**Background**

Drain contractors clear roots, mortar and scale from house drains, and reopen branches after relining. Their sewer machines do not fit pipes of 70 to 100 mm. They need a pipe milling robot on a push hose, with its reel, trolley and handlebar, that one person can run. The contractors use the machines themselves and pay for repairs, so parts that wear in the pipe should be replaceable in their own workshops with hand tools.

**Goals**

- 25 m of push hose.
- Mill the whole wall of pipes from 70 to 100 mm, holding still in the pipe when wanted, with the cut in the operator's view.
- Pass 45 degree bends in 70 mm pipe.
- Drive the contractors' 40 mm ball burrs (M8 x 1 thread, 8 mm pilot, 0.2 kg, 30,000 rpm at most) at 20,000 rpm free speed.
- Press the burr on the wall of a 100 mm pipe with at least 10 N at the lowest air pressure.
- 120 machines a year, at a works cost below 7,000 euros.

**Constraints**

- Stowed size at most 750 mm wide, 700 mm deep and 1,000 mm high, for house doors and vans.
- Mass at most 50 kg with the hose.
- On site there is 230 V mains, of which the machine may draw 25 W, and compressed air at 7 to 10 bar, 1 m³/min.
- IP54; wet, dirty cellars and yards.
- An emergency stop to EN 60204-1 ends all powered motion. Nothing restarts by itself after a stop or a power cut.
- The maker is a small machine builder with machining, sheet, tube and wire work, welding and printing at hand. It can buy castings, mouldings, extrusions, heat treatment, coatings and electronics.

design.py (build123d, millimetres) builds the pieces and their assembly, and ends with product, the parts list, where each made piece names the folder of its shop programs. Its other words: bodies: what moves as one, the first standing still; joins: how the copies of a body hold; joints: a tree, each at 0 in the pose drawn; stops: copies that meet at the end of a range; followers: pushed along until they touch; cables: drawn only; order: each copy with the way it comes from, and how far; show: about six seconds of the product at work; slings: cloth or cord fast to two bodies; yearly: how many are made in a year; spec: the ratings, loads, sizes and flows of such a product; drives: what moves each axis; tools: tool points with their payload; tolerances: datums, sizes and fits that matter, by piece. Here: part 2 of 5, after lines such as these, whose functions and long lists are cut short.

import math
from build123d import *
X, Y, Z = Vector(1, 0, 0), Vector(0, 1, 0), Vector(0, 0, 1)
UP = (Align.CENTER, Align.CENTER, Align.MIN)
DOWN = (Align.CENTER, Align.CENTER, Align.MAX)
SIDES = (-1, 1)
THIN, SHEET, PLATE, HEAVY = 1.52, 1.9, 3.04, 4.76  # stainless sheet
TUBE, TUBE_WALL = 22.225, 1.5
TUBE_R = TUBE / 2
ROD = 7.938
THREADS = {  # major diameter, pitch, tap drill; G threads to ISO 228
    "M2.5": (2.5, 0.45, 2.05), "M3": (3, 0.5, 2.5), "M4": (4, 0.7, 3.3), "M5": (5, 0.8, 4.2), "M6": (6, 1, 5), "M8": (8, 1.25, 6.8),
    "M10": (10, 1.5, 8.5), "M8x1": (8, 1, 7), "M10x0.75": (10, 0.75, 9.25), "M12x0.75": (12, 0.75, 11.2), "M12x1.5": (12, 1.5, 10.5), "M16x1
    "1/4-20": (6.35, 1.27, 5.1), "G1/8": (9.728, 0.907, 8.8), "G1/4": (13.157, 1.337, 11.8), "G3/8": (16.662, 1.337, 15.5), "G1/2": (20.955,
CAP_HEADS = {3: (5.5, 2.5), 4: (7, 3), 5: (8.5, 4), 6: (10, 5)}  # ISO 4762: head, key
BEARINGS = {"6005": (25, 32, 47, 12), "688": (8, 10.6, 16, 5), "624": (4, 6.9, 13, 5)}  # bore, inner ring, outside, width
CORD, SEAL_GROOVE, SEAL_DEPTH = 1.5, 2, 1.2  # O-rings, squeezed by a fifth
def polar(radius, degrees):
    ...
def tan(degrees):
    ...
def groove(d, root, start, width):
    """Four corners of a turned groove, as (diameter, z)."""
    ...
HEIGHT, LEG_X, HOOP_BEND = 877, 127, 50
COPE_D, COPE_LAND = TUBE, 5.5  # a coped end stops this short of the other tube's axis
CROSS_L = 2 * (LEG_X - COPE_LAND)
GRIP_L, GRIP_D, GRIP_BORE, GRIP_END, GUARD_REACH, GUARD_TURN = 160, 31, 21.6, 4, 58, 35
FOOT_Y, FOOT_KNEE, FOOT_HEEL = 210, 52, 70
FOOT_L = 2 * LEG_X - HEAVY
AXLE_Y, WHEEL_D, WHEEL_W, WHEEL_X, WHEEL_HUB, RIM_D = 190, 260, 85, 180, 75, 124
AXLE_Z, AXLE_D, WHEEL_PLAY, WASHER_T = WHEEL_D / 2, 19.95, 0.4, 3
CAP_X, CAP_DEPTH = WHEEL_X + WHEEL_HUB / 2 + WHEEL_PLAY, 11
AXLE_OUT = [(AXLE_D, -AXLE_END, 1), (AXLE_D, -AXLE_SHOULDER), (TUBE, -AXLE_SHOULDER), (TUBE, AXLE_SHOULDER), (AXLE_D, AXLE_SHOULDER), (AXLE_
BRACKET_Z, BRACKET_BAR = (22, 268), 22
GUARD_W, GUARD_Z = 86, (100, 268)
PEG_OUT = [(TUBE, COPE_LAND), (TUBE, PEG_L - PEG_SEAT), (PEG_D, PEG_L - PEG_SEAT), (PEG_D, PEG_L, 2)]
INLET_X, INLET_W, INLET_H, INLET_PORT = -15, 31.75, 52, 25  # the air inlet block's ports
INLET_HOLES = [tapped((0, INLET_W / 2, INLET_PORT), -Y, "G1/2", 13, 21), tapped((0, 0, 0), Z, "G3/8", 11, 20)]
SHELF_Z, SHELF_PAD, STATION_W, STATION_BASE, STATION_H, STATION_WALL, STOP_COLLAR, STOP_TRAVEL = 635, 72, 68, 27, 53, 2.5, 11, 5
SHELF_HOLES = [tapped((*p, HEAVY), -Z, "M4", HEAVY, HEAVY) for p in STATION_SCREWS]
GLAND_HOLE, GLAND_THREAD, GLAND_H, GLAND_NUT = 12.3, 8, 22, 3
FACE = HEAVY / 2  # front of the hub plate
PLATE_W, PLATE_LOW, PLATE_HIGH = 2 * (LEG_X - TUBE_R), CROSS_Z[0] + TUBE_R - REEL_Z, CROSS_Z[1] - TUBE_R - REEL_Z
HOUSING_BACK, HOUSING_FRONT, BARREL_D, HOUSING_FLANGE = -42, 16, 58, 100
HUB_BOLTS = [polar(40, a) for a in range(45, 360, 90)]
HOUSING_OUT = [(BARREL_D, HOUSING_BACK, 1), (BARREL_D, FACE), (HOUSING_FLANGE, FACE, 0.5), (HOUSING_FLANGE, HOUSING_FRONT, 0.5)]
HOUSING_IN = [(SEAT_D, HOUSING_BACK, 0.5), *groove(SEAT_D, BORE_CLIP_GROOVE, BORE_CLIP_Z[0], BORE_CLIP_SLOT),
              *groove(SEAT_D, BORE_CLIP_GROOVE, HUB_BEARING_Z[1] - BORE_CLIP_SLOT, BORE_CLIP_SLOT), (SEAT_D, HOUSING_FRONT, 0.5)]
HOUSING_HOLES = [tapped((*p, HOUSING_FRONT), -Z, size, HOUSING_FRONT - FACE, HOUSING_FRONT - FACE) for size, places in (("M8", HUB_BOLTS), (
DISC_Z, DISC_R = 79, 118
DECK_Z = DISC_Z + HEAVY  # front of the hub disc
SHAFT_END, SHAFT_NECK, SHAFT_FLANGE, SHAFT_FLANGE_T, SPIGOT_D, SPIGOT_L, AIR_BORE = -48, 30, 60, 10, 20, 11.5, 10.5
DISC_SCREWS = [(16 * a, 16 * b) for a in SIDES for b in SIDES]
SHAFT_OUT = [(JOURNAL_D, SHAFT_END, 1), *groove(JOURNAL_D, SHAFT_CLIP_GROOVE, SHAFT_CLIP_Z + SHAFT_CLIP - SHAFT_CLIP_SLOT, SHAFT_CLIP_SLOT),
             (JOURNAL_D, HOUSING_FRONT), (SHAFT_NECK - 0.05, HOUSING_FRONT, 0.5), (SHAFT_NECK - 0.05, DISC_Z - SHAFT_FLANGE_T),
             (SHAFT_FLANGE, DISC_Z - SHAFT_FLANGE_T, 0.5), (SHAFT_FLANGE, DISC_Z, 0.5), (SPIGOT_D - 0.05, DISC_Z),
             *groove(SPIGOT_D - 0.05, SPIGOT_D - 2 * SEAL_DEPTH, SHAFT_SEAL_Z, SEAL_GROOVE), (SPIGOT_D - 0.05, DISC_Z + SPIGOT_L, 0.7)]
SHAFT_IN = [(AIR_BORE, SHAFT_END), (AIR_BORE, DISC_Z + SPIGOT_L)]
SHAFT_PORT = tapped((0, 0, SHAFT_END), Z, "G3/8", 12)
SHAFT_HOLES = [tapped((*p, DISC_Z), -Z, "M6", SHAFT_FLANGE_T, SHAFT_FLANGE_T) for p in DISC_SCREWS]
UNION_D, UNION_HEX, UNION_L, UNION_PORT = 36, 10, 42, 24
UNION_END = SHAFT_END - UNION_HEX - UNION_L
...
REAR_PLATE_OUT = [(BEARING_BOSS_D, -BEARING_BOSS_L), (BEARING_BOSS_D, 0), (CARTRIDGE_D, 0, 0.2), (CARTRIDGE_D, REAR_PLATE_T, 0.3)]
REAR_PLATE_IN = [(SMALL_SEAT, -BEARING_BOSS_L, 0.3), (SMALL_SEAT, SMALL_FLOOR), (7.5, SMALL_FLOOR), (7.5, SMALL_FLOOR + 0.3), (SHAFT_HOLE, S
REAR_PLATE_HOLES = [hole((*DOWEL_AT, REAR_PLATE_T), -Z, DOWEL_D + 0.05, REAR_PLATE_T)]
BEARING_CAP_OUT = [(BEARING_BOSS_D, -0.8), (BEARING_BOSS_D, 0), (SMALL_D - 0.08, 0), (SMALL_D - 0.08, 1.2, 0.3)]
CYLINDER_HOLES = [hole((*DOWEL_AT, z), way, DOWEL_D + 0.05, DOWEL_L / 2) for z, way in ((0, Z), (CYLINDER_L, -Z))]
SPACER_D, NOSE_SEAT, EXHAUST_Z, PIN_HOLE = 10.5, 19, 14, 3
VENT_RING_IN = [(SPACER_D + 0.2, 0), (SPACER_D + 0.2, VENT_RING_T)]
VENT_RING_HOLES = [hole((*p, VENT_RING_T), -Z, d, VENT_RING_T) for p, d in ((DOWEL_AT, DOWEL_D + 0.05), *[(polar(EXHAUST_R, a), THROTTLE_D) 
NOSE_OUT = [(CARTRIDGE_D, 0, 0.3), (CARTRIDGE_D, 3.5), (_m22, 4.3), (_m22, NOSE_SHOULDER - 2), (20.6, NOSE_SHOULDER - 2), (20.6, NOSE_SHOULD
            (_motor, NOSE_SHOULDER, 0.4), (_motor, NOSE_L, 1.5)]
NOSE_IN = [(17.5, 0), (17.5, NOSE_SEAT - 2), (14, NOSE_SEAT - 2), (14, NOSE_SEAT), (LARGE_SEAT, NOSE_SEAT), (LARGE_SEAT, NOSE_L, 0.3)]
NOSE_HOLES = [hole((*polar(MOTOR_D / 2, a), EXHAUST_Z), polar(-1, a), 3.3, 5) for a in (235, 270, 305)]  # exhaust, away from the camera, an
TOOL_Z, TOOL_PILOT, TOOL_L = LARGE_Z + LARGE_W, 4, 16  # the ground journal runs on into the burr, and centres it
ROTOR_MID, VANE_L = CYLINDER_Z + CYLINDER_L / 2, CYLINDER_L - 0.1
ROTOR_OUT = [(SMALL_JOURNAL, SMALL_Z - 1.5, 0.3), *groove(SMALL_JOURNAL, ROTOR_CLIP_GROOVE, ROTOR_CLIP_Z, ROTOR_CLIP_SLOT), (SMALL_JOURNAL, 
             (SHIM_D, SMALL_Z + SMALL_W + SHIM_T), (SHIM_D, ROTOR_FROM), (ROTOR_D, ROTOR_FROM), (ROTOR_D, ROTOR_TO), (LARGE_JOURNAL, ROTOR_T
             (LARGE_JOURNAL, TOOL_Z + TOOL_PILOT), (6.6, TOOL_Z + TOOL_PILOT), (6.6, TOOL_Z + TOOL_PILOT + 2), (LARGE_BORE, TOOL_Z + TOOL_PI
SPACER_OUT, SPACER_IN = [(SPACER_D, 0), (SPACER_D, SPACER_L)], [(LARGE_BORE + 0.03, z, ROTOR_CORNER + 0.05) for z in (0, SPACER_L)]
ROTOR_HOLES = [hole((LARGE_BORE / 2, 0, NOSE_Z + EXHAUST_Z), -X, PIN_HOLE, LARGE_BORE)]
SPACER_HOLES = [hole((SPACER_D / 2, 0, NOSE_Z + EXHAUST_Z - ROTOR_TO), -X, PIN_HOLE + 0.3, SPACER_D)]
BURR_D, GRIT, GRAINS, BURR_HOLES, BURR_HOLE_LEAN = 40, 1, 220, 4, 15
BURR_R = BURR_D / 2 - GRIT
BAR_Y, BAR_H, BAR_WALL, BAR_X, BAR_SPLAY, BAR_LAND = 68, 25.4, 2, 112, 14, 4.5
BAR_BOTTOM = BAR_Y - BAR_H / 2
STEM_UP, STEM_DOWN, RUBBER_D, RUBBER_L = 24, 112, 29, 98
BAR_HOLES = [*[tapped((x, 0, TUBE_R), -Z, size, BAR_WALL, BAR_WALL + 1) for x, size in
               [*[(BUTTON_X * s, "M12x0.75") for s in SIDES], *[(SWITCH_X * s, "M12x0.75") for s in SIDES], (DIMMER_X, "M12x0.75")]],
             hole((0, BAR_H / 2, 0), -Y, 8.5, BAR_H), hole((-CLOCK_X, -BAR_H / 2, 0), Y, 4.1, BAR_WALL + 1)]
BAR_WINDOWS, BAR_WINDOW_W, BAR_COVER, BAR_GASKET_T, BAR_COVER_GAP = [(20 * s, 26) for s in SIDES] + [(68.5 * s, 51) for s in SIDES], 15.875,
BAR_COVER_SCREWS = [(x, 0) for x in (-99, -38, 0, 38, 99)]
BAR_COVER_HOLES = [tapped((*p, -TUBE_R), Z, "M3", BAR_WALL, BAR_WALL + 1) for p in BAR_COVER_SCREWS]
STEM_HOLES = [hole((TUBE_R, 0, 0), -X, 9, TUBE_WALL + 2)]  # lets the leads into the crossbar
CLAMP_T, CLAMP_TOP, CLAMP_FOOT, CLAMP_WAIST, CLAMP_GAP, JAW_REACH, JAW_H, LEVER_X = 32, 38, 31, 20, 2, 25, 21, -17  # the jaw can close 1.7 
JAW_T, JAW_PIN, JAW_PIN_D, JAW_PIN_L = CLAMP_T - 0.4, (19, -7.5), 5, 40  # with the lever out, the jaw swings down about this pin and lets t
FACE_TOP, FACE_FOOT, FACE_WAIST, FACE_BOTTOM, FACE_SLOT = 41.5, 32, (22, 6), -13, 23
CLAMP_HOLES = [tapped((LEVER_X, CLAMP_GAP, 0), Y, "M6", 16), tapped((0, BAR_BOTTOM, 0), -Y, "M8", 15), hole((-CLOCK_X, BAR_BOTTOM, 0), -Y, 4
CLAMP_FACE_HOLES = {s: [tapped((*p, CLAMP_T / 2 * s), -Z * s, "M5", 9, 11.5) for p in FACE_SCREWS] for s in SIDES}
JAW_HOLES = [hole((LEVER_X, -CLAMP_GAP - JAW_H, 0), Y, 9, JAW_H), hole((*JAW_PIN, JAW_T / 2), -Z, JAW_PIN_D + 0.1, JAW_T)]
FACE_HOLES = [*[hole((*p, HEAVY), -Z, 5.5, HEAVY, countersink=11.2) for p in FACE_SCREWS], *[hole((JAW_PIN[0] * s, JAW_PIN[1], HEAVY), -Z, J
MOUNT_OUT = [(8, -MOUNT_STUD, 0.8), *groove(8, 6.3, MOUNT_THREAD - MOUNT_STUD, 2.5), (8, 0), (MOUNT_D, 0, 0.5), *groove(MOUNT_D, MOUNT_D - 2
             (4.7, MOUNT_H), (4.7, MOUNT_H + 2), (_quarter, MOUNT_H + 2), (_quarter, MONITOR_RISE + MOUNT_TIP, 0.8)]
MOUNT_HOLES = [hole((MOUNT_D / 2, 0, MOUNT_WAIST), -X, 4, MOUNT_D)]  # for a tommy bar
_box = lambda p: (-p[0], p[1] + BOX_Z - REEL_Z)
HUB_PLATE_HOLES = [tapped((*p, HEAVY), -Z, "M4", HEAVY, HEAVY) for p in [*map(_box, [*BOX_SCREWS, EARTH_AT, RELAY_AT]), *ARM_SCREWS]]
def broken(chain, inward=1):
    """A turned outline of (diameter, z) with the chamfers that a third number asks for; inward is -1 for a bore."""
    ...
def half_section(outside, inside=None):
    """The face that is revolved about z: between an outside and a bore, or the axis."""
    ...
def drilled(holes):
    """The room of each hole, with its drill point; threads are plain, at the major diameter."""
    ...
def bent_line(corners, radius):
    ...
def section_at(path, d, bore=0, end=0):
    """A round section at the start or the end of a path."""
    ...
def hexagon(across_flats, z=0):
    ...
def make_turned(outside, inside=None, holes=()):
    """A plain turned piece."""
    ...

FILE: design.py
def make_foot_plate():
    with BuildPart() as plate:
        with BuildSketch():
            Polygon((TUBE_R, 0), (FOOT_Y, 0), (FOOT_Y, TUBE), (FOOT_KNEE, TUBE), (TUBE, FOOT_HEEL), (TUBE_R, FOOT_HEEL), align=None)
            with Locations((FOOT_Y, TUBE_R)):
                Circle(TUBE_R)
                Circle(HEAVY / 2 + 0.12, mode=Mode.SUBTRACT)  # vents the foot tube
        extrude(amount=HEAVY)
    return plate.part


def make_foot_tube():
    return make_turned([(TUBE, -FOOT_L / 2), (TUBE, FOOT_L / 2)], [(TUBE - 2 * TUBE_WALL, -FOOT_L / 2), (TUBE - 2 * TUBE_WALL, FOOT_L / 2)])


def make_axle_bracket():
    low, high = BRACKET_Z
    with BuildPart() as bracket:
        with BuildSketch() as side:
            Polygon((TUBE_R, low), (AXLE_Y + 6, AXLE_Z - BRACKET_BAR + 4), (AXLE_Y + 6, AXLE_Z + BRACKET_BAR - 4), (TUBE_R, high), align=None)
            Polygon((TUBE_R, low + BRACKET_BAR + 3), (AXLE_Y - 26, AXLE_Z - 10), (AXLE_Y - 26, AXLE_Z + 10), (TUBE_R, high - BRACKET_BAR - 4), align=None, mode=Mode.SUBTRACT)
            fillet([v for v in side.vertices() if abs(v.X - AXLE_Y + 26) < 0.1], 6)
            with Locations((AXLE_Y, AXLE_Z)):
                Circle(BRACKET_BAR)
                Circle(TUBE_R + 0.1, mode=Mode.SUBTRACT)
        extrude(amount=HEAVY)
    return bracket.part


def make_wheel_guard():
    with BuildPart() as guard:
        with BuildSketch() as flat:
            Rectangle(GUARD_W, GUARD_Z[1] - GUARD_Z[0], align=(Align.MIN, Align.CENTER))
            fillet(flat.vertices().group_by(Axis.X)[-1], 8)
        extrude(amount=PLATE)
    return guard.part


def make_hub_plate():
    with BuildPart() as plate:
        with BuildSketch() as flat:
            with Locations((0, (PLATE_LOW + PLATE_HIGH) / 2)):
                Rectangle(PLATE_W, PLATE_HIGH - PLATE_LOW)
            chamfer(flat.vertices(), 12)  # clears the welds of the cross tubes
            Circle(BARREL_D / 2 + 0.15, mode=Mode.SUBTRACT)
            for places, d in ((HUB_BOLTS, 9), ([BRAKE_AT], BOSS_PILOT + 0.2), (map(_box, SUPPLY_SCREWS), 8), ([_box(BOX_LEAD_AT)], 26), ([POST_ACCESS], 12)):
                with Locations(*places):
                    Circle(d / 2, mode=Mode.SUBTRACT)
        extrude(amount=HEAVY)
        add(drilled(HUB_PLATE_HOLES), mode=Mode.SUBTRACT)
    return plate.part


def make_axle():
    return make_turned(AXLE_OUT)


def make_parking_peg():
    with BuildPart() as peg:
        revolve(half_section(PEG_OUT), Axis.Z)
        Cylinder(COPE_D / 2, 2 * TUBE, rotation=(0, 90, 0), mode=Mode.SUBTRACT)  # coped to the cross tube, and welded all round
    return peg.part


def make_stop_shelf():
    with BuildPart() as shelf:
        with BuildSketch() as flat:
            quarter = [(CROSS_L / 2, TUBE_R), (SHELF_PAD / 2, SHELF_PAD / 2)]
            half = quarter + [(-x, y) for x, y in quarter[::-1]]
            Polygon(*half, *[(-x, -y) for x, y in half], align=None)
            fillet([v for v in flat.vertices() if abs(v.X) < SHELF_PAD], 20)
            with Locations(*[(LEG_X * s, 0) for s in SIDES]):
                Circle(COPE_D / 2 + 0.1, mode=Mode.SUBTRACT)
        extrude(amount=HEAVY)
        add(drilled(SHELF_HOLES), mode=Mode.SUBTRACT)
    return shelf.part


def make_brake_pad():
    return make_turned(PAD_OUT)


def make_brake_boss():
    return make_turned(BOSS_OUT, holes=[BOSS_THREAD])


def make_inlet_block():
    with BuildPart() as block:
        with BuildSketch():
            Rectangle(INLET_W, INLET_W)
        extrude(amount=INLET_H)
        with Locations((0, 0, INLET_H + COPE_LAND)):
            Cylinder(COPE_D / 2, 2 * INLET_W, rotation=(0, 90, 0), mode=Mode.SUBTRACT)  # coped to the cross tube
        add(drilled(INLET_HOLES), mode=Mode.SUBTRACT)
    return block.part


# ================================================================ supply box
def make_supply_box():
    """A tray whose four walls meet at their inner edges."""
    corner = THIN + BOX_BEND
    with BuildPart() as box:
        for plane, span, run in ((Plane.XZ, BOX_L, BOX_W), (Plane.YZ, BOX_W, BOX_L)):
            with BuildSketch(plane) as fold:
                Rectangle(span, BOX_WALL_H, align=(Align.CENTER, Align.MIN))
                fillet(fold.vertices().group_by(Axis.Y)[0], corner)
                with Locations((0, THIN)):
                    Rectangle(span - 2 * THIN, BOX_WALL_H, align=(Align.CENTER, Align.MIN), mode=Mode.SUBTRACT)
                fillet([v for v in fold.vertices() if abs(v.Y - THIN) < 0.01], BOX_BEND)
            extrude(amount=run / 2 - corner, both=True)
            with BuildSketch(plane):
                with Locations(*[((span - THIN) / 2 * s, corner) for s in SIDES]):
                    Rectangle(THIN, BOX_WALL_H - corner, align=(Align.CENTER, Align.MIN))
            extrude(amount=run / 2 - THIN - BOX_SEAM, both=True)  # the four seams are welded shut; their beads are not drawn
        for places, d in (([*BOX_SCREWS, EARTH_AT, RELAY_AT], 4.5), (SUPPLY_SCREWS, 3.4), ([BOX_LEAD_AT], GROMMET_HOLE)):
            with Locations(*places):
                Hole(d / 2)
    return box.part


def make_box_lid():
    with BuildPart() as lid:
        with BuildSketch():
            RectangleRounded(BOX_L + 4, BOX_W + 4, 4)
            for places, d in (([*BOX_SCREWS, LID_EARTH_AT], 4.5), ([RELEASE_AT, SOCKET_AT, BREAKER_AT], PANEL_HOLE), ([STOP_LEAD_AT], GLAND_HOLE), ([MAINS_AT], MAINS_HOLE)):
                with Locations(*places):
                    Circle(d / 2, mode=Mode.SUBTRACT)
        extrude(amount=THIN)
    return lid.part


def make_lid_gasket():
    with BuildPart() as gasket:
        with BuildSketch():
            RectangleRounded(BOX_L + 4, BOX_W + 4, 4)
            RectangleRounded(BOX_L + 4 - 2 * GASKET_W, BOX_W + 4 - 2 * GASKET_W, 2, mode=Mode.SUBTRACT)
        extrude(amount=GASKET_T)
    return gasket.part


# ================================================================ hub and cage
def make_hub_housing():
    return make_turned(HOUSING_OUT, HOUSING_IN, HOUSING_HOLES)


def make_hub_shaft():
    return make_turned(SHAFT_OUT, SHAFT_IN, [SHAFT_PORT, *SHAFT_HOLES])


def make_torque_arm():
    foot, tail = -FACE, UNION_END
    with BuildPart() as arm:
        with BuildSketch(Plane.YZ) as side:
            Polygon((ARM_TOP, foot), (ARM_LEVEL, foot), (ARM_LEVEL, tail), (ARM_TAIL, tail), (ARM_TAIL, tail - PLATE), (ARM_LEVEL + PLATE, tail - PLATE),
                    (ARM_LEVEL + PLATE, foot - PLATE), (ARM_TOP, foot - PLATE), align=None)
            for y, z, radius in ((ARM_LEVEL, foot, ARM_BEND + PLATE), (ARM_LEVEL + PLATE, foot - PLATE, ARM_BEND), (ARM_LEVEL, tail, ARM_BEND), (ARM_LEVEL + PLATE, tail - PLATE, ARM_BEND + PLATE)):
                fillet(side.vertices().sort_by_distance((y, z, 0))[0], radius)
        extrude(amount=ARM_W / 2, both=True)
        for places, d in ((ARM_SCREWS, 5), (UNION_SCREWS, 5.5)):
            with Locations(*places):
                Hole(d / 2)
    return arm.part


def make_spoke():
    path = bent_line(SPOKE_PATH, SPOKE_BEND)
    with BuildPart() as spoke:
        sweep(section_at(path, ROD), path)
    return spoke.part


def make_front_ring():
    with BuildPart() as ring:
        Torus(FRONT_RING_R, ROD / 2)
    return ring.part


def make_rear_ring():
    with BuildPart() as ring:
        Torus(REAR_RING_R, ROD / 2)
    return ring.part


def make_inner_ring():
    with BuildPart() as ring:
        Torus(INNER_RING_R, ROD / 2)
    return ring.part


def make_hub_disc():
    with BuildPart() as disc:
        with BuildSketch():
            Circle(DISC_R)
            with PolarLocations(ANCHOR_R - 10, 1, ANCHOR_TURN):
                RectangleRounded(ANCHOR_SIZE[0] + 24, ANCHOR_SIZE[1] + 2, 6)  # ear for the hose clamp
            with PolarLocations(STRUT_R + ROD, SPOKES, SPOKE_START):
                SlotCenterToCenter(2 * ROD, ROD + 0.2, mode=Mode.SUBTRACT)
            for places, d in (([(0, 0)], SPIGOT_D + 0.2), (DISC_SCREWS + ANCHOR_SCREWS, 6.6), (POSTS, 5.5), ([DISC_LEAD_AT], GROMMET_HOLE)):
                with Locations(*places):
                    Circle(d / 2, mode=Mode.SUBTRACT)
        extrude(amount=HEAVY)
        add(drilled(DISC_HOLES), mode=Mode.SUBTRACT)
    return disc.part


def make_hub_cover():
    with BuildPart() as cover:
        with BuildSketch():
            Circle(STRUT_R)
            with PolarLocations(STRUT_R, SPOKES, SPOKE_START):
                Circle(ROD / 2 + 1, mode=Mode.SUBTRACT)
        extrude(amount=SHEET)
    return cover.part


def make_cover_post():
    return make_turned(POST_OUT, holes=[POST_THREAD])


def make_manifold():
    with BuildPart() as block:
        with BuildSketch():
            with Locations((sum(MANIFOLD_X) / 2, 0)):
                RectangleRounded(MANIFOLD_X[1] - MANIFOLD_X[0], MANIFOLD_W, 2)
        extrude(amount=MANIFOLD_H)
        revolve(half_section([(SPIGOT_D + 1.4, 0), (SPIGOT_D, 0.7), (SPIGOT_D, MANIFOLD_SOCKET)]), Axis.Z, mode=Mode.SUBTRACT)
        add(drilled(MANIFOLD_TOP), mode=Mode.SUBTRACT)
        add(drilled(MANIFOLD_SIDES), mode=Mode.SUBTRACT)
    return block.part


def make_valve_board():
    with BuildPart() as board:
        with BuildSketch():
            RectangleRounded(*BOARD_SIZE, 2)
            with Locations(*BOARD_HOLES):
                Circle(1.6, mode=Mode.SUBTRACT)
        extrude(amount=BOARD_T)
    return board.part


def round_hood(by):
    """Length, width and corner radius of an outline this far outside the hood's room."""
    return HOOD_ROOM[0] + 2 * by, HOOD_ROOM[1] + 2 * by, HOOD_CORNER + by


def make_board_hood():
    with BuildPart() as hood:
        with BuildSketch(Plane.XY.offset(HOOD_RIM)):
            RectangleRounded(*round_hood(HOOD_WALL))
        extrude(amount=HOOD_H - HOOD_RIM)
        fillet(hood.edges().group_by(Axis.Z)[-1], 2)
        with Locations(*HOOD_FEET):
            Cylinder(HOOD_FOOT_D / 2, HOOD_FOOT_H, align=UP)
        with BuildSketch(Plane.XY.offset(GASKET_T + 0.5)):
            with Locations(*{(0, y) for _, y in HOOD_FEET}):
                Rectangle(2 * abs(HOOD_FEET[0][0]), HOOD_FOOT_D - 1)  # webs to the feet, over the gasket
        extrude(amount=HOOD_FOOT_H - GASKET_T - 0.5)
        with BuildSketch():
            RectangleRounded(*round_hood(0))
        extrude(amount=HOOD_H - HOOD_ROOF, mode=Mode.SUBTRACT)
        for places, d in ((HOOD_FEET, 3.5), (HOOD_SOCKETS.values(), SOCKET_HOLE)):
            with Locations(*places):
                Hole(d / 2)
    return hood.part


def make_hood_gasket():
    with BuildPart() as gasket:
        with BuildSketch():
            RectangleRounded(*round_hood((HOOD_WALL + HOOD_SEAL_W) / 2))
            RectangleRounded(*round_hood((HOOD_WALL - HOOD_SEAL_W) / 2), mode=Mode.SUBTRACT)
        extrude(amount=GASKET_T)
    return gasket.part


# ================================================================ head
def make_rear_cone():
    with BuildPart() as cone:
        revolve(half_section(CONE_OUT, CONE_IN), Axis.Z)
        with Locations(*[((CONE_FLATS / 2 + 2) * s, 0, RING_L) for s in SIDES]):
            Box(4, CONE_D, CONE_L, align=UP, mode=Mode.SUBTRACT)  # spanner flats
        add(drilled(CONE_HOLES), mode=Mode.SUBTRACT)
    return cone.part


def make_hose_stem():
    return make_turned(HOSE_STEM_OUT, HOSE_STEM_IN)


def make_hose_fitting():
    return make_turned(FITTING_OUT, FITTING_IN, FITTING_HOLES)


def make_sleeve_ring():
    return make_turned(RING_OUT, RING_IN)


def make_core_ferrule():
    return make_turned(CORE_FERRULE_OUT, CORE_FERRULE_IN)


def make_tube_ferrule():
    return make_turned(FERRULE_OUT, FERRULE_IN)


COLLAR_FRONT = Plane((0, -HEAD_D / 2, COLLAR_CYLINDER - 0.5), x_dir=X, z_dir=(0, -tan(COLLAR_SLANT), 1))


def make_collar():
    with BuildPart() as collar:
        revolve(half_section(COLLAR_OUT, COLLAR_IN), Axis.Z)
        socket = Pos(0, -OFFSET) * Face(Wire.make_polygon([(d / 2, 0, z) for d, z in [(0, COLLAR_SOCKET[0][1]), *broken(COLLAR_SOCKET, -1), (0, COLLAR_L)]]))
        revolve(socket, Axis((0, -OFFSET, 0), Z), mode=Mode.SUBTRACT)
        split(bisect_by=COLLAR_FRONT, keep=Keep.BOTTOM)  # cut back where the arm's socket breaks out of the cone
        add(drilled([CLAMP_PORT, *COLLAR_HOLES]), mode=Mode.SUBTRACT)
    return collar.part


def plate_end(pin, way, top=CHAIN_EYE):
    """The corners of a plate's end beyond a pin, from its heel to the top of its bevel."""
    x, y = polar(LINK_END, BEND_STEP)
    corners = [(LINK_END, -CHAIN_HEEL), (LINK_END, 0), (x, y), (x - (top - y) * tan(BEND_STEP), top)]
    return [(pin + x * way, y) for x, y in corners]


def make_fork():
    """Two cheeks that stand on z = 0 and take the chain's outer pin. Their backs are the flange's turned face."""
    top = FREE_D / 2 - CHAIN_Y
    with BuildPart() as fork:
        with BuildSketch(Plane((0, CHAIN_Y, 0), x_dir=Z, z_dir=-X)):
            Polygon(*plate_end(CHAIN_LEAD, 1, top), (0, top), (0, -CHAIN_HEEL), align=None)
        extrude(amount=CHAIN_W / 2, both=True)
        Box(FORK_GAP, FREE_D, FORK_L, align=UP, mode=Mode.SUBTRACT)
        Cylinder(FREE_D / 2, FORK_L, align=UP, mode=Mode.INTERSECT)
    return fork.part

def make_rear_flange():
    fork = make_fork()
    with BuildPart() as flange:
        revolve(half_section(FLANGE_OUT), Axis.Z)
        with Locations((0, 0, FLANGE_L)):
            add(fork)
        for cutter in drilled([*FLANGE_HOLES, *FLANGE_SEATS, FLANGE_PIN_HOLE]):
            add(cutter, mode=Mode.SUBTRACT)
    return flange.part


def make_motor_nipple():
    return make_turned(MOTOR_NIPPLE_OUT, MOTOR_NIPPLE_IN)


def make_bend_nipple():
    return make_turned(BEND_NIPPLE_OUT, BEND_NIPPLE_IN)


def chain_section(middle):
    """The room across the chain, about that z, with its rounded back."""
    with BuildSketch(Plane.YZ) as section:
        with Locations((CHAIN_EYE, middle)):
            RectangleRounded(2 * CHAIN_HEEL, CHAIN_W, CHAIN_BACK, align=(Align.MAX, Align.CENTER))
    return section.sketch.face()


def make_chain_block():
    """A link with round ends. The plates stop on the rib across its middle, whose two legs straddle the inner hose."""
    with BuildPart() as block:
        with Locations((CHAIN_PITCH / 2, CHAIN_EYE)):
            Box(CHAIN_RIB, CHAIN_EYE + CHAIN_HEEL, CHAIN_W, align=(Align.CENTER, Align.MAX, Align.CENTER))
            Box(CHAIN_RIB, CHAIN_EYE + CHAIN_HEEL, CHAIN_BLOCK_W, align=(Align.CENTER, Align.MAX, Align.CENTER), mode=Mode.SUBTRACT)
        extrude(chain_section(0), CHAIN_PITCH, X, mode=Mode.INTERSECT)
        with BuildSketch():
            with Locations((CHAIN_PITCH / 2, 0)):
                SlotCenterToCenter(CHAIN_PITCH, 2 * CHAIN_EYE)
        extrude(amount=CHAIN_BLOCK_W / 2, both=True)
        add(drilled(CHAIN_BLOCK_HOLES), mode=Mode.SUBTRACT)
    return block.part


def link_outline():
    with BuildSketch() as outline:
        Polygon(*plate_end(CHAIN_PITCH, 1), *plate_end(0, -1)[::-1], align=None)
    return outline.face()


def make_link_plate():
    """Its outer face is the underside."""
    with BuildPart() as plate:
        extrude(link_outline(), CHEEK / 2, both=True)
        extrude(chain_section((CHAIN_W - CHEEK) / 2), 2 * CHAIN_PITCH, both=True, mode=Mode.INTERSECT)
        add(drilled(LINK_HOLES), mode=Mode.SUBTRACT)
    return plate.part


def crown_outline():
    """The camera block from the front: round below, with two flanks that rise to the camera."""
    x, y = polar(FERRULE_D / 2, CROWN_FLANK)
    top = CROWN_R + 2
    peak = x - (top - y) * tan(CROWN_FLANK)
    with BuildSketch() as outline:
        Circle(FERRULE_D / 2)
        Polygon((-x, y), (x, y), (peak, top), (-peak, top), align=None)
    return outline.face()


def make_camera_block():
    fork = make_fork()
    with BuildPart() as block:
        extrude(crown_outline(), BLOCK_L, Z)
        chamfer(block.edges().group_by(Axis.Z)[-1], BLOCK_CHAMFER)
        revolve(half_section(BLOCK_OUT), Axis.Z, mode=Mode.INTERSECT)
        revolve(half_section([(MOTOR_D, MOTOR_SEAT), *broken(BLOCK_IN, -1)[1:]]), Axis.Z, mode=Mode.SUBTRACT)
        for size, depth in ((WINDOW, WINDOW_DEPTH), (CAMERA_ROOM, CAMERA_DEPTH)):
            with BuildSketch(Plane.XY.offset(BLOCK_L)):
                with Locations((0, CAMERA_Y)):
                    SlotOverall(*size)
            extrude(amount=-depth, mode=Mode.SUBTRACT)
        add(fork, rotation=(0, 180, 0))
        for cutter in drilled([*BLOCK_HOLES, BLOCK_LEAD_HOLE, *MOTOR_SCREW_HOLES, BLOCK_PIN_HOLE]):
            add(cutter, mode=Mode.SUBTRACT)
    return block.part


def make_led_board():
    with BuildPart() as board:
        with BuildSketch():
            SlotOverall(WINDOW[0] - 0.2, WINDOW[1] - 0.2)
            Circle(LENS_D / 2 + 0.1, mode=Mode.SUBTRACT)
        extrude(amount=LED_BOARD_T)
    return board.part


def make_window_mask():
    with BuildPart() as mask:
        with BuildSketch():
            SlotOverall(WINDOW[0] - 0.3, WINDOW[1] - 0.3)
        extrude(amount=THIN)
        add(drilled(MASK_HOLES), mode=Mode.SUBTRACT)
    return mask.part


# ================================================================ vane motor
def make_motor_housing():
    with BuildPart() as housing:
        revolve(half_section(MOTOR_OUT, MOTOR_IN), Axis.Z)
        with Locations(*[(MOTOR_SCREW_X * s, 0, MOTOR_SCREW_Z - MOTOR_SEAT) for s in SIDES]):
            Cylinder(SHANK_SEAT / 2, MOTOR_D, rotation=(90, 0, 0), mode=Mode.SUBTRACT)  # seats for the two cross screws
        with BuildSketch(Plane.XZ.offset(BLEED_DEPTH - MOTOR_D / 2)):
            with Locations((0, (BLEED_Z + BLEED_END) / 2)):
                SlotCenterToCenter(BLEED_END - BLEED_Z, BLEED_W, rotation=90)  # leads cleaning air to the window
        extrude(amount=-1, mode=Mode.SUBTRACT)
        add(drilled([BLEED_HOLE]), mode=Mode.SUBTRACT)
    return housing.part


def inlet_notch(start):
    """The air's way in, from that radius out through the rim."""
    with BuildSketch() as notch:
        with PolarLocations(start + 2, 1, INLET_TURN):
            SlotCenterToCenter(4, INLET_D)
    return notch.face()


def make_rear_plate():
    with BuildPart() as plate:
        revolve(half_section(REAR_PLATE_OUT, REAR_PLATE_IN), Axis.Z)
        extrude(inlet_notch(INLET_R), REAR_PLATE_T, Z, mode=Mode.SUBTRACT)
        with BuildSketch(Plane.XY.offset(REAR_PLATE_T)):
            with BuildLine(mode=Mode.PRIVATE) as feed:
                CenterArc((0, 0), FEED_R, FEED_FROM, FEED_ARC)
            SlotArc(feed.edge(), FEED_W)
            with PolarLocations(FEED_R, 1, INLET_TURN):
                Rectangle(INLET_R - FEED_R, FEED_W, align=(Align.MIN, Align.CENTER))
        extrude(amount=-FEED_DEPTH, mode=Mode.SUBTRACT)
        add(drilled(REAR_PLATE_HOLES), mode=Mode.SUBTRACT)
    return plate.part


def make_bearing_cap():
    return make_turned(BEARING_CAP_OUT)


def make_motor_cylinder():
    with BuildPart() as cylinder:
        revolve(half_section(CARTRIDGE_OUT[CYLINDER_L]), Axis.Z)
        with Locations((0, -ECCENTRIC)):
            Hole(CYLINDER_BORE / 2)
        extrude(inlet_notch(ROTOR_D / 2), NOTCH_DEPTH, Z, mode=Mode.SUBTRACT)  # lets the air in behind the vane
        add(drilled(CYLINDER_HOLES), mode=Mode.SUBTRACT)
    return cylinder.part


def make_venting_ring():
    with BuildPart() as ring:
        revolve(half_section(CARTRIDGE_OUT[VENT_RING_T], VENT_RING_IN), Axis.Z)
        with BuildSketch():
            with BuildLine(mode=Mode.PRIVATE) as port:
                CenterArc((0, 0), EXHAUST_R, EXHAUST_FROM, EXHAUST_ARC)
            SlotArc(port.edge(), EXHAUST_W)
        extrude(amount=EXHAUST_DEPTH, mode=Mode.SUBTRACT)
        add(drilled(VENT_RING_HOLES), mode=Mode.SUBTRACT)
    return ring.part


def make_rotor():
    with BuildPart() as rotor:
        revolve(half_section(ROTOR_OUT), Axis.Z)
        with Locations((0, 0, ROTOR_MID)):
            with PolarLocations(SLOT_FLOOR + SLOT_SAW / 2, VANES):
                Cylinder(SLOT_SAW / 2, SLOT_W, rotation=(90, 0, 0), mode=Mode.SUBTRACT)  # vane slots, sawn
        add(drilled(ROTOR_HOLES), mode=Mode.SUBTRACT)
    return rotor.part


def make_vane():
    """Its round tip lies along y; its back follows the floor of the slot."""
    with BuildPart() as vane:
        with BuildSketch():
            with Locations((SLOT_SAW / 2 - VANE_H, 0)):
                Circle(SLOT_SAW / 2)
            Rectangle(2 * VANE_H, VANE_L, align=(Align.MAX, Align.CENTER), mode=Mode.INTERSECT)
        extrude(amount=VANE_T / 2, both=True)
        with BuildSketch(Plane.XZ):
            with Locations((-VANE_TIP, 0)):
                Circle(VANE_TIP)
                Rectangle(2 * VANE_H, 2 * VANE_TIP, align=(Align.MAX, Align.CENTER))
        extrude(amount=VANE_L, both=True, mode=Mode.INTERSECT)
    return vane.part


def vane_reach(degrees):
    """How far from the rotor's axis a vane's tip stands when it meets the bore."""
    along, across = polar(ECCENTRIC, -90 - degrees)
    return along + math.sqrt((CYLINDER_BORE / 2 - VANE_TIP) ** 2 - across**2) + VANE_TIP - 0.01


def make_rotor_spacer():
    return make_turned(SPACER_OUT, SPACER_IN, SPACER_HOLES)


def make_nose_cap():
    return make_turned(NOSE_OUT, NOSE_IN, NOSE_HOLES)


# ================================================================ handlebar
def make_crossbar():
    with BuildPart() as bar:
        with BuildSketch(Plane.YZ):
            Rectangle(BAR_H, TUBE)
            Rectangle(BAR_H - 2 * BAR_WALL, TUBE - 2 * BAR_WALL, mode=Mode.SUBTRACT)
        extrude(amount=BAR_X + 5, both=True)
        for s in SIDES:
            outward, stem = Vector(polar(1, BAR_SPLAY)), Vector(polar(1, 90 + BAR_SPLAY * s))
            outward = Vector(outward.X * s, outward.Y)
            split(bisect_by=Plane(X * BAR_X * s - outward * BAR_LAND, z_dir=-outward))
            with Locations(Plane(X * BAR_X * s, z_dir=stem)):
                Cylinder(COPE_D / 2, 2 * BAR_H, mode=Mode.SUBTRACT)  # coped to the grip tube
        with BuildSketch(Plane.XY.offset(-TUBE_R)):
            for x, length in BAR_WINDOWS:
                with Locations((x, 0)):
                    SlotOverall(length, BAR_WINDOW_W)
        extrude(amount=BAR_WALL, mode=Mode.SUBTRACT)
        add(drilled(BAR_HOLES + BAR_COVER_HOLES), mode=Mode.SUBTRACT)
    return bar.part


def make_bar_strip(thickness):
    with BuildPart() as strip:
        with BuildSketch():
            RectangleRounded(*BAR_COVER, 4)
            with Locations(*BAR_COVER_SCREWS):
                Circle(1.7, mode=Mode.SUBTRACT)
        extrude(amount=thickness)
    return strip.part


def make_bar_cover():
    return make_bar_strip(SHEET)


def make_bar_gasket():
    return make_bar_strip(BAR_GASKET_T)


def make_grip_tube():
    bore = TUBE - 2 * TUBE_WALL
    return make_turned([(TUBE, -STEM_DOWN), (TUBE, STEM_UP)], [(bore, -STEM_DOWN), (bore, STEM_UP)], STEM_HOLES)


def clamp_outline():
    with BuildSketch() as outline:
        half = [(CLAMP_FOOT, CLAMP_GAP), (CLAMP_TOP, CLAMP_WAIST), (CLAMP_TOP, BAR_BOTTOM)]
        Polygon(*half, *[(-x, y) for x, y in half[::-1]], align=None)
        fillet(outline.vertices(), 2)
        Circle(HOSE_D / 2, mode=Mode.SUBTRACT)
    return outline.face()


def jaw_outline():
    with BuildSketch() as outline:
        with Locations((0, -CLAMP_GAP - JAW_H / 2)):
            RectangleRounded(2 * JAW_REACH, JAW_H, 3)
        Circle(HOSE_D / 2, mode=Mode.SUBTRACT)
    return outline.face()


def make_clamp_body():
    with BuildPart() as body:
        extrude(clamp_outline(), CLAMP_T / 2, both=True)
        for holes in (CLAMP_HOLES, *CLAMP_FACE_HOLES.values()):
            add(drilled(holes), mode=Mode.SUBTRACT)
    return body.part


def make_clamp_jaw():
    with BuildPart() as jaw:
        extrude(jaw_outline(), JAW_T / 2, both=True)
        add(drilled(JAW_HOLES), mode=Mode.SUBTRACT)
    return jaw.part


def make_face_plate():
    with BuildPart() as plate:
        with BuildSketch() as flat:
            half = [(FACE_FOOT, FACE_BOTTOM), (FACE_FOOT, FACE_WAIST[1]), (FACE_TOP, FACE_WAIST[0]), (FACE_TOP, BAR_BOTTOM)]
            Polygon(*half, *[(-x, y) for x, y in half[::-1]], align=None)
            with Locations((0, FACE_BOTTOM)):
                SlotCenterToCenter(-2 * FACE_BOTTOM, FACE_SLOT, rotation=90, mode=Mode.SUBTRACT)
            fillet([v for v in flat.vertices() if v.Y < -1 or abs(v.X) > FACE_SLOT and v.Y < BAR_BOTTOM - 1], 7)
        extrude(amount=HEAVY)
        add(drilled(FACE_HOLES), mode=Mode.SUBTRACT)
    return plate.part


def make_monitor_post():
    return make_turned(MOUNT_OUT, holes=MOUNT_HOLES)


# ================================================================ bought: fasteners, bearings, seals
def make_cap_screw(d, length):
    head, key = CAP_HEADS[d]
    with BuildPart() as screw:
        revolve(half_section([(d, -length, 0.12 * d), (d, 0), (head, 0), (head, d, 0.1 * d)]), Axis.Z)
        extrude(hexagon(key, d), 0.55 * d, -Z, mode=Mode.SUBTRACT)
    return screw.part


def make_button_screw(length):
    with BuildPart() as screw:
        revolve(half_section([(3, -length, 0.36), (3, 0), (5.7, 0), (5.7, 0.25), (5.2, 0.66), (3.9, 1.3), (2.4, 1.65)]), Axis.Z)
        extrude(hexagon(2, 1.65), 1.1, -Z, mode=Mode.SUBTRACT)
    return screw.part


def make_shoulder_screw():
    with BuildPart() as screw:
        revolve(half_section([(2.5, -SHANK_L - SHANK_TIP, 0.3), (2.5, -SHANK_L), (SHANK_D, -SHANK_L), (SHANK_D, 0), (4.5, 0), (4.5, 2, 0.25)]), Axis.Z)
        extrude(hexagon(2, 2), 1.3, -Z, mode=Mode.SUBTRACT)
    return screw.part


def make_hub_bolt():
    with BuildPart() as bolt:
        revolve(half_section([(8, -16, 0.6), (8, 0)]), Axis.Z)
        extrude(hexagon(13), 5.3, Z)
    return bolt.part


def make_face_screw():
    with BuildPart() as screw:
        revolve(half_section([(5, -12, 0.5), (5, -3.1), (11.2, 0)]), Axis.Z)
        extrude(hexagon(3), 2.2, -Z, mode=Mode.SUBTRACT)
    return screw.part


def make_set_screw(d, length):
    with BuildPart() as screw:
        revolve(half_section([(d, -length, 0.12 * d), (d, 0)]), Axis.Z)
        extrude(hexagon(d / 2), 0.55 * d, -Z, mode=Mode.SUBTRACT)
    return screw.part


def make_washer(bore, outside, thickness):
    return make_turned([(outside, 0), (outside, thickness)], [(bore, 0), (bore, thickness)])


def make_nut(d, across_flats, height, collar=0):
    """With a collar, it has a nylon insert."""
    with BuildPart() as nut:
        extrude(hexagon(across_flats), height, Z)
        if collar:
            Cylinder(0.47 * across_flats, height + collar, align=UP)
        Hole(d / 2)
    return nut.part


def make_dowel(d, length):
    return make_turned([(d, 0, 0.1 * d), (d, length, 0.1 * d)])


def make_jet(bore):
    """A set screw with a calibrated hole."""
    with BuildPart() as jet:
        add(make_set_screw(5, JET_L))
        Hole(bore / 2)
    return jet.part


def make_inner_race(size):
    bore, ring, _, width = BEARINGS[size]
    return make_turned([(ring, 0), (ring, width)], [(bore, 0, 0.25), (bore, width, 0.25)])


def make_outer_race(size):
    """The outer ring, with its two seals set back."""
    bore, ring, outside, width = BEARINGS[size]
    lip = outside - (ring - bore)
    return make_turned([(outside, 0, 0.25), (outside, width, 0.25)], [(lip, 0), (lip, 0.3), (ring + 0.3, 0.3), (ring + 0.3, width - 0.3), (lip, width - 0.3), (lip, width)])


def make_o_ring(bore, cord=CORD):
    with BuildPart() as ring:
        Torus((bore + cord) / 2, cord / 2)
    return ring.part


def make_circlip(seat, width, lug, thickness):
    """Sprung into a groove of diameter seat; width and lug are negative in a bore."""
    r, eye = seat / 2, abs(lug) / 2
    with BuildPart() as clip:
        with BuildSketch():
            Circle(max(r, r + width))
            Circle(min(r, r + width), mode=Mode.SUBTRACT)
            spread = math.degrees(1.7 * eye / (r + lug / 2))
            with Locations(*[polar(r + 0.51 * lug, 270 + spread * s) for s in SIDES]):
                Circle(eye * 0.98)
                Circle(eye * 0.4, mode=Mode.SUBTRACT)
            Rectangle(1.2 * eye, 2 * seat, align=(Align.CENTER, Align.MAX), mode=Mode.SUBTRACT)
        extrude(amount=thickness)
    return clip.part


def make_standoff(d, length, across_flats, stud):
    with BuildPart() as standoff:
        extrude(hexagon(across_flats), length, Z)
        Cylinder(d / 2, stud, align=DOWN)
        with Locations((0, 0, length)):
            Cylinder(d / 2, 2 * d + 1, align=DOWN, mode=Mode.SUBTRACT)
    return standoff.part


def make_box_grommet():
    """The panel's outer face lies on z = 0."""
    with BuildPart() as grommet:
        with Locations((0, 0, GROMMET_LIP / 2), (0, 0, -GROMMET_PANEL - GROMMET_LIP / 2)):
            Cylinder(GROMMET_D / 2, GROMMET_LIP)
        fillet(grommet.edges(), 0.4 * GROMMET_LIP)
        Cylinder(GROMMET_HOLE / 2, GROMMET_PANEL, align=DOWN)
        Hole(RING_LEAD_D / 2)
        fillet(grommet.edges().filter_by(GeomType.CIRCLE).filter_by(lambda e: abs(e.radius - RING_LEAD_D / 2) < 0.01), 0.2 * GROMMET_LIP)
    return grommet.part


def make_disc_bush():
    bead, low = GROMMET_HOLE + 1, -HEAVY - GROMMET_LIP
    return make_turned([(bead, low, 0.5), *groove(bead, GROMMET_HOLE, -HEAVY, HEAVY)[:3], (GROMMET_D, 0), (GROMMET_D, GROMMET_LIP, 0.5)], [(RING_LEAD_D, low), (RING_LEAD_D, GROMMET_LIP)])


def make_cable_gland():
    with BuildPart() as gland:
        extrude(hexagon(15), 3.5, Z)
        revolve(half_section([(12, -GLAND_THREAD), (12, 5.5), (16.7, 5.5), (16.7, 16), (15.9, 17.1), (12, GLAND_H)]), Axis.Z)
        Hole(3.25)
    return gland.part


def make_ear_clamp(bore, band, width):
    """As closed, with its ear toward +y."""
    with BuildPart() as clamp:
        with BuildSketch():
            Circle(bore / 2 + band)
            with Locations((0, bore / 2 + 2 * band)):
                RectangleRounded(0.45 * bore, 5 * band, 1.5 * band)
                RectangleRounded(0.45 * bore - 2 * band, 1.5 * band, 0.5 * band, align=(Align.CENTER, Align.MIN), mode=Mode.SUBTRACT)
            Circle(bore / 2, mode=Mode.SUBTRACT)
        extrude(amount=width)
    return clamp.part


# ================================================================ bought: trolley
BEAD_D, BEAD_W, RIBS, TREAD_BLOCKS = 106, 54, 10, 28


def make_wheel_rim():
    half, bead = WHEEL_HUB / 2, BEAD_W / 2
    side = [(BEAD_D, bead), (RIM_D, bead), (RIM_D, bead + 5, 2), (BEAD_D - 6, bead + 5, 1), (BEAD_D - 6, 2), (42, 2), (42, half, 1)]
    with BuildPart() as rim:
        revolve(half_section([*[(p[0], -p[1], *p[2:]) for p in side[::-1]], *side], [(20.1, -half), (20.1, half)]), Axis.Z)
        with PolarLocations(35.5, RIBS):
            Box(31, 3, BEAD_W)
    return rim.part


def make_wheel_tyre():
    r, bead, wide = WHEEL_D / 2, BEAD_W / 2, WHEEL_W / 2
    with BuildPart() as tyre:
        with BuildSketch(Plane.XZ):
            with BuildLine():
                Polyline((RIM_D / 2, bead), (BEAD_D / 2, bead), (BEAD_D / 2, -bead), (RIM_D / 2, -bead))
                for s in SIDES:
                    ThreePointArc((RIM_D / 2, bead * s), (0.72 * r, wide * s), (r - 8, (bead + 2) * s))
                ThreePointArc((r - 8, bead + 2), (r, 0), (r - 8, -bead - 2))
            make_face()
            with Locations((0.71 * r, 0)):
                Ellipse(0.22 * r, wide - 7, mode=Mode.SUBTRACT)  # air
        revolve(axis=Axis.Z)
        for s in SIDES:
            with PolarLocations(0, TREAD_BLOCKS, 90 * s / TREAD_BLOCKS):
                with Locations(Location((r - 2.5, 0, 19 * s), (0, -19 * s, 0)) * Rot(35 * s, 0, 0)):
                    Box(7, 4, 40, mode=Mode.SUBTRACT)  # tread
    return tyre.part


def make_axle_cap():
    with BuildPart() as cap:
        Cylinder(22, CAP_DEPTH + 4, align=UP)
        fillet(cap.edges().sort_by(Axis.Z)[-1], 6)
        Cylinder(AXLE_D / 2 - 0.045, CAP_DEPTH, align=UP, mode=Mode.SUBTRACT)  # over the washer's teeth
    return cap.part


def make_hand_grip():
    """A sack truck's grip with its knuckle guard; its mouth is at z = 0."""
    bead = GRIP_D + 6
    guard = bent_line([(GRIP_D / 2 - 3, 0, 9), (GUARD_REACH, 0, 55), (GUARD_REACH, 0, GRIP_L - 16), (GRIP_D / 2 - 3, 0, GRIP_L - 7)], 12)
    with BuildPart() as grip:
        with BuildSketch(Plane(guard @ 0, x_dir=Y, z_dir=guard % 0)):
            RectangleRounded(14, 5, 2)
        sweep(path=guard)
        revolve(half_section([(GRIP_D + 3, 0, 1), (GRIP_D + 3, 12), (GRIP_D - 1, 16), (GRIP_D + 1, GRIP_L / 2), (GRIP_D - 1, GRIP_L - 14), (bead, GRIP_L - 10), (bead, GRIP_L, 3)]), Axis.Z)
        Cylinder(GRIP_BORE / 2, GRIP_L - GRIP_END, align=UP, mode=Mode.SUBTRACT)
    return grip.part


def make_brake_screw():
    with BuildPart() as screw:
        revolve(half_section([(10, 0, 1), (10, BRAKE_L - 14), (16, BRAKE_L - 14), (16, BRAKE_L, 1)]), Axis.Z)
        Cylinder(PAD_SOCKET / 2, PAD_STEM + 3, align=UP, mode=Mode.SUBTRACT)
        with Locations((0, 0, BRAKE_L - 7)):
            Cylinder(3.5, 64, rotation=(90, 0, 0))
    return screw.part


# ================================================================ bought: air
PUSH_INS = {  # thread, its length, hexagon, body, height, depth that the tube goes in
    4: ("M5", 4, 10, 9.8, 16.7, 15), 8: ("G1/4", 7, 16, 13.8, 21, 18.5), 12: ("G3/8", 8, 20, 19.8, 26, 23)}
ELBOW_H, ELBOW_REACH, TAP_L, TAP_MALE, PLUG_STUD = 18, 30, 37.5, 10.5, 10
TAP_STEM = Location((0, 12, 13.5), (-90, 0, 0))


def make_push_in(tube):
    size, stud, flats, body, height, depth = PUSH_INS[tube]
    major, way = THREADS[size][0], 0.7 * tube
    with BuildPart() as fitting:
        extrude(hexagon(flats), 5, Z)
        revolve(half_section([(major, -stud, 0.4), (major, 0), (body, 0), (body, height - 2.5, 0.6), (tube + 3, height - 2.5), (tube + 3, height - 1), (body, height - 1), (body, height)]), Axis.Z)
        revolve(half_section([(way, -stud), (way, height - depth), (tube, height - depth), (tube, height)]), Axis.Z, mode=Mode.SUBTRACT)
    return fitting.part


def make_push_in_elbow():
    size, stud, flats, _, _, depth = PUSH_INS[12]
    with BuildPart() as elbow:
        extrude(hexagon(flats), 6, Z)
        revolve(half_section([(THREADS[size][0], -stud, 0.4), (THREADS[size][0], 0), (18, 0), (18, ELBOW_H)]), Axis.Z)
        with Locations(Location((-10.5, 0, ELBOW_H), (0, 90, 0))):
            Cylinder(10.5, ELBOW_REACH + 10.5, align=UP)
        with Locations(Location((ELBOW_REACH, 0, ELBOW_H), (0, 90, 0))):
            Cylinder(6, depth, align=DOWN, mode=Mode.SUBTRACT)
            Cylinder(4.5, ELBOW_REACH + 4.5, align=DOWN, mode=Mode.SUBTRACT)
        with Locations((0, 0, -stud)):
            Cylinder(4.2, stud + ELBOW_H, align=UP, mode=Mode.SUBTRACT)
    return elbow.part


def make_ball_valve():
    major = THREADS["G1/2"][0]
    with BuildPart() as valve:
        extrude(hexagon(25), TAP_L, Z)
        Cylinder(major / 2, TAP_MALE, align=DOWN)
        with Locations(TAP_STEM):
            Cylinder(5, 8, align=UP)
            Cylinder(3, 14, align=UP)
        revolve(half_section([(10, -TAP_MALE), (10, TAP_L - 11), (major, TAP_L - 11), (major, TAP_L)]), Axis.Z, mode=Mode.SUBTRACT)
    return valve.part


def make_ball_valve_handle():
    with BuildPart() as handle:
        with BuildSketch(Plane((TAP_STEM * Pos(0, 0, 8)).position, x_dir=Z, z_dir=Y)):
            SlotOverall(26, 7)
            Circle(6)
        extrude(amount=10)
        with Locations(TAP_STEM):
            Cylinder(3.03, 14.1, align=UP, mode=Mode.SUBTRACT)
    return handle.part


def make_coupling_plug():
    with BuildPart() as plug:
        extrude(hexagon(24), 7, Z)
        revolve(half_section([(THREADS["G1/2"][0], -PLUG_STUD, 0.6), (THREADS["G1/2"][0], 0), (17, 0), *groove(17, 13.5, 14, 4), (17, 21), (13, 24), (13, 32, 1)]), Axis.Z)
        Hole(5)
    return plug.part


def make_union_stem():
    """It screws into the hub shaft; z runs away from the shaft."""
    major = THREADS["G3/8"][0]
    with BuildPart() as stem:
        extrude(hexagon(22), UNION_HEX - 1, Z)
        revolve(half_section([(major, -10, 0.5), (major, 0), (18, 0), (18, UNION_HEX + 14)]), Axis.Z)
        Hole(5)
    return stem.part


def make_union_body():
    with BuildPart() as body:
        revolve(half_section([(UNION_D, 0, 1), (UNION_D, UNION_L, 1)]), Axis.Z)
        with Locations(Location((0, 0, UNION_PORT), (90, 0, 0))):
            Cylinder(12, UNION_D / 2 + 2, align=UP)
        revolve(half_section([(18.1, 0), (18.1, 14.1), (12, 14.1), (12, UNION_PORT + 6)]), Axis.Z, mode=Mode.SUBTRACT)
        with Locations(Location((0, -UNION_D / 2 - 2, UNION_PORT), (90, 0, 0))):
            Cylinder(THREADS["G3/8"][0] / 2, 10, align=DOWN, mode=Mode.SUBTRACT)
            Cylinder(5, UNION_D / 2, align=DOWN, mode=Mode.SUBTRACT)
        with Locations(*[(*p, UNION_L) for p in UNION_SCREWS]):
            Cylinder(2, 7, align=DOWN, mode=Mode.SUBTRACT)
    return body.part


def make_valve_body():
    """It sits on the manifold's three ports; the spool, which joins the outlet to the supply or to the exhaust, is not drawn."""
    with BuildPart() as valve:
        Box(VALVE_W, MANIFOLD_W, VALVE_H, align=UP)
        chamfer(valve.edges().filter_by(Axis.Y).group_by(Axis.Z)[-1], 1.5)
        with GridLocations(0, OUTLET_Y, 1, 3):
            Cylinder(3.4, 12, align=UP, mode=Mode.SUBTRACT)
        with Locations((0, 0, 10)):
            Box(6, 2 * OUTLET_Y, 6, mode=Mode.SUBTRACT)
        with Locations(*[(0, VALVE_SCREW * s) for s in SIDES]):
            Hole(1.7)
    return valve.part

def make_silencer(tube):
    """A flat silencer for the port of that tube; its sintered disc is drawn solid."""
    size, stud, flats = PUSH_INS[tube][:3]
    major = THREADS[size][0]
    with BuildPart() as silencer:
        extrude(hexagon(flats), 4, Z)
        revolve(half_section([(major, -stud, 0.4), (major, 0), (flats - 2, 0), (flats - 2, 6, 1)]), Axis.Z)
        revolve(half_section([(0.6 * major, -stud), (0.6 * major, 3.5)]), Axis.Z, mode=Mode.SUBTRACT)
    return silencer.part


def make_check_valve():
    """It screws into the port; its disc and spring are not drawn."""
    major = THREADS["G1/8"][0]
    return make_turned([(major, -CHECK_L, 0.5), (major, 0)], [(4.5, -CHECK_L), (4.5, 0)])


def make_valve_coil():
    """It lies over the outlet, away from the board's hood."""
    with BuildPart() as coil:
        with BuildSketch(Plane.XZ.offset(-MANIFOLD_W / 2)):
            with Locations((0, VALVE_H / 2)):
                RectangleRounded(VALVE_W, VALVE_H - 2, 3)
        extrude(amount=-COIL_L)
    return coil.part


def make_reducer_body():
    with BuildPart() as reducer:
        with BuildSketch():
            RectangleRounded(MANIFOLD_W - 4, MANIFOLD_H - 2, 3)
        extrude(amount=REDUCER_T)
        revolve(half_section([(26, REDUCER_T), (20, REDUCER_T + 20), (12, REDUCER_T + 20), (12, REDUCER_T + 36)]), Axis.Z)
        with Locations((0, MAIN_Z - MANIFOLD_H / 2), (0, REDUCED_Z - MANIFOLD_H / 2)):
            Cylinder(REDUCED_D / 2, 8, align=UP, mode=Mode.SUBTRACT)
        with Locations((0, (MAIN_Z + REDUCED_Z - MANIFOLD_H) / 2, 7)):
            Box(4, REDUCED_Z - MAIN_Z, 4, mode=Mode.SUBTRACT)
        with Locations(*[(REDUCER_SCREW * s, 0) for s in SIDES]):
            Hole(2.25)
    return reducer.part


def make_reducer_knob():
    with BuildPart() as knob:
        revolve(half_section([(28, 0, 1), (27, 26, 3)]), Axis.Z)
        Cylinder(6.03, 16.1, align=UP, mode=Mode.SUBTRACT)
        with PolarLocations(15, 10):
            Cylinder(2, 26, align=UP, mode=Mode.SUBTRACT)
    return knob.part


# ================================================================ bought: hoses
ANCHOR = Rot(0, 0, ANCHOR_TURN) * Pos(ANCHOR_R, 0, DECK_Z + ANCHOR_H)  # the hose runs along its y


def on_coil(degrees):
    """The hose's middle line: an outer layer wound forward, then an inner one wound back."""
    over, front = degrees / 360 - COIL_TURNS, COIL_BACK + COIL_TURNS * COIL_PITCH
    inward = (1 - math.cos(math.pi * min(max(over / 0.5, 0), 1))) / 2
    z = front + over * COIL_PITCH if over < 0 else front - max(over - 0.6, 0) * (HOSE_D + 2)
    return Vector(*polar(COIL_R - (HOSE_D + 1.5) * inward, COIL_START + degrees), z)


def coil_stations():
    """Points of the hose with its heading there, from the clamp to where it leaves the coil."""
    whole = 360 * (COIL_TURNS + INNER_TURNS)
    turns = [whole * k / COIL_ARCS for k in range(COIL_ARCS + 1)]
    tail = [((ANCHOR * Pos(0, ANCHOR_SIZE[1] / 2 + 1, 0)).position, Vector(polar(1, ANCHOR_TURN + 90)))]
    tail += [(Vector(*polar(r, a), z), Vector(*polar(1, a + 90 - out), -0.04).normalized()) for a, r, z, out in TAIL]
    return tail + [(on_coil(a), (on_coil(a + 1) - on_coil(a - 1)).normalized()) for a in turns]


def make_push_hose():
    stations = coil_stations()
    with BuildPart() as hose:
        with BuildLine() as path:
            Line((ANCHOR * Pos(0, -HOSE_STUB, 0)).position, stations[0][0])
            for (a, out), (b, into) in zip(stations, stations[1:]):  # two tangent arcs from station to station
                along, bend = (b - a).dot(out + into), 2 * (1 - out.dot(into))
                reach = (math.sqrt(along**2 + bend * (b - a).length ** 2) - along) / bend
                middle = (a + b + (out - into) * reach) / 2
                TangentArc(a, middle, tangent=out)
                TangentArc(middle, b, tangent=(b - into * reach - middle))
        walls = [face for d in (HOSE_D, HOSE_BORE) for face in Shell.sweep(section_at(path.wire(), d).outer_wire(), path.wire()).faces()]
        add(Solid(Shell([*walls, section_at(path.wire(), HOSE_D, HOSE_BORE), section_at(path.wire(), HOSE_D, HOSE_BORE, 1)])))
    return hose.part


def make_head_strap():
    """Wound in one layer along the inner ring, whose centre is the origin; its buckle is not drawn."""
    with BuildPart() as strap:
        with BuildSketch(Plane.XZ):
            with Locations((INNER_RING_R, 0)):
                Circle(ROD / 2 + HEAD_STRAP_T)
                Circle(ROD / 2 - 0.05, mode=Mode.SUBTRACT)  # wound tight
        revolve(axis=Axis.Z, revolution_arc=HEAD_STRAP_ARC)
    return strap.part


def make_hose_ferrule():
    return make_turned([(25, 0, 1), (25, END_FERRULE, 1)], [(HOSE_D, 0), (HOSE_D, END_FERRULE)])


def make_hose_clamp_half():
    """DIN 3015, for 20 mm; its parting lies 0.5 off the hose's axis."""
    with BuildPart() as half:
        with Locations((0, 0, 0.5)):
            Box(*ANCHOR_SIZE, ANCHOR_H - 0.5, align=UP)
        Cylinder(HOSE_D / 2, ANCHOR_SIZE[1], rotation=(90, 0, 0), mode=Mode.SUBTRACT)
        with Locations(*[(ANCHOR_BOLT * s, 0) for s in SIDES]):
            Hole(3.3)
    return half.part


def make_hose_clamp_plate():
    with BuildPart() as plate:
        Box(ANCHOR_SIZE[0] - 2, ANCHOR_SIZE[1], ANCHOR_PLATE, align=UP)
        with Locations(*[(ANCHOR_BOLT * s, 0) for s in SIDES]):
            Hole(3.5)
    return plate.part


# The slack sleeve curves upward behind its straight part. SLEEVE_END lies on the rear mandrel's shoulder, with z toward the hose.
SLEEVE_END = Pos(0, SLEEVE_BEND, -SLEEVE_STRAIGHT) * Rot(SLEEVE_TURN, 0, 0) * Pos(0, -SLEEVE_BEND, CONE_START) * Rot(0, 180, 0)


def along_sleeve(degrees, x=0, y=0):
    return (Pos(0, SLEEVE_BEND, -SLEEVE_STRAIGHT) * Rot(degrees, 0, 0) * Pos(x, y - SLEEVE_BEND, 0)).position


def make_slack_hose(d, bore, front, rear):
    """A hose on the sleeve's line, which ends this far beyond the shoulders of the two mandrels."""
    with BuildPart() as hose:
        with BuildLine() as path:
            Line((0, 0, front), along_sleeve(0))
            ThreePointArc(*[along_sleeve(SLEEVE_TURN * k / 2) for k in range(3)])
            Line(along_sleeve(SLEEVE_TURN), (SLEEVE_END * Pos(0, 0, rear)).position)
        sweep(section_at(path.wire(), d, bore), path.wire())
    return hose.part


# ================================================================ bought: head
def make_burr():
    """Its boss bears on z = 0; the grit is brazed on, and spread evenly."""
    centre, grains = Z * BURR_R, []
    holes = [Vector(*polar(1, 360 * k / BURR_HOLES), -tan(BURR_HOLE_LEAN)).normalized() for k in range(BURR_HOLES)]
    for k in range(GRAINS):
        rise = 1 - 1.82 * (k + 0.5) / GRAINS
        out = Vector(*polar(math.sqrt(1 - rise**2), 137.5 * k), rise)
        if max(out.dot(way) for way in holes) < 0.975:
            grains.append(Plane(centre + out * (BURR_R - 0.4), z_dir=out) * Rot(0, 0, 53 * k))
    with BuildPart() as burr:
        with Locations(centre):
            Sphere(BURR_R)
        Cylinder(SPACER_D / 2, 3, align=UP)
        with Locations(*grains):
            Wedge(2.8, GRIT + 0.4, 2.8, 1, 1, 1.8, 1.8, rotation=(90, 0, 0), align=(Align.CENTER, Align.MIN, Align.CENTER))
        Cylinder(LARGE_BORE / 2, TOOL_L + 3, align=UP, mode=Mode.SUBTRACT)
        Cylinder(LARGE_BORE / 2 + 0.008, TOOL_PILOT + 1, align=UP, mode=Mode.SUBTRACT)  # the pilot, H7
        with Locations(*[Plane(centre + way * BURR_R, z_dir=way) for way in holes]):
            Cylinder(PIN_HOLE / 2 + 0.1, 16, mode=Mode.SUBTRACT)  # for the tool-change pin
    return burr.part


def make_camera():
    with BuildPart() as camera:
        Box(5, 5, CAMERA_L, align=DOWN)
        Cylinder(LENS_D / 2, LENS_L, align=UP)
    return camera.part


def make_pane():
    return make_turned([(PANE_D, 0), (PANE_D, PANE_T)])
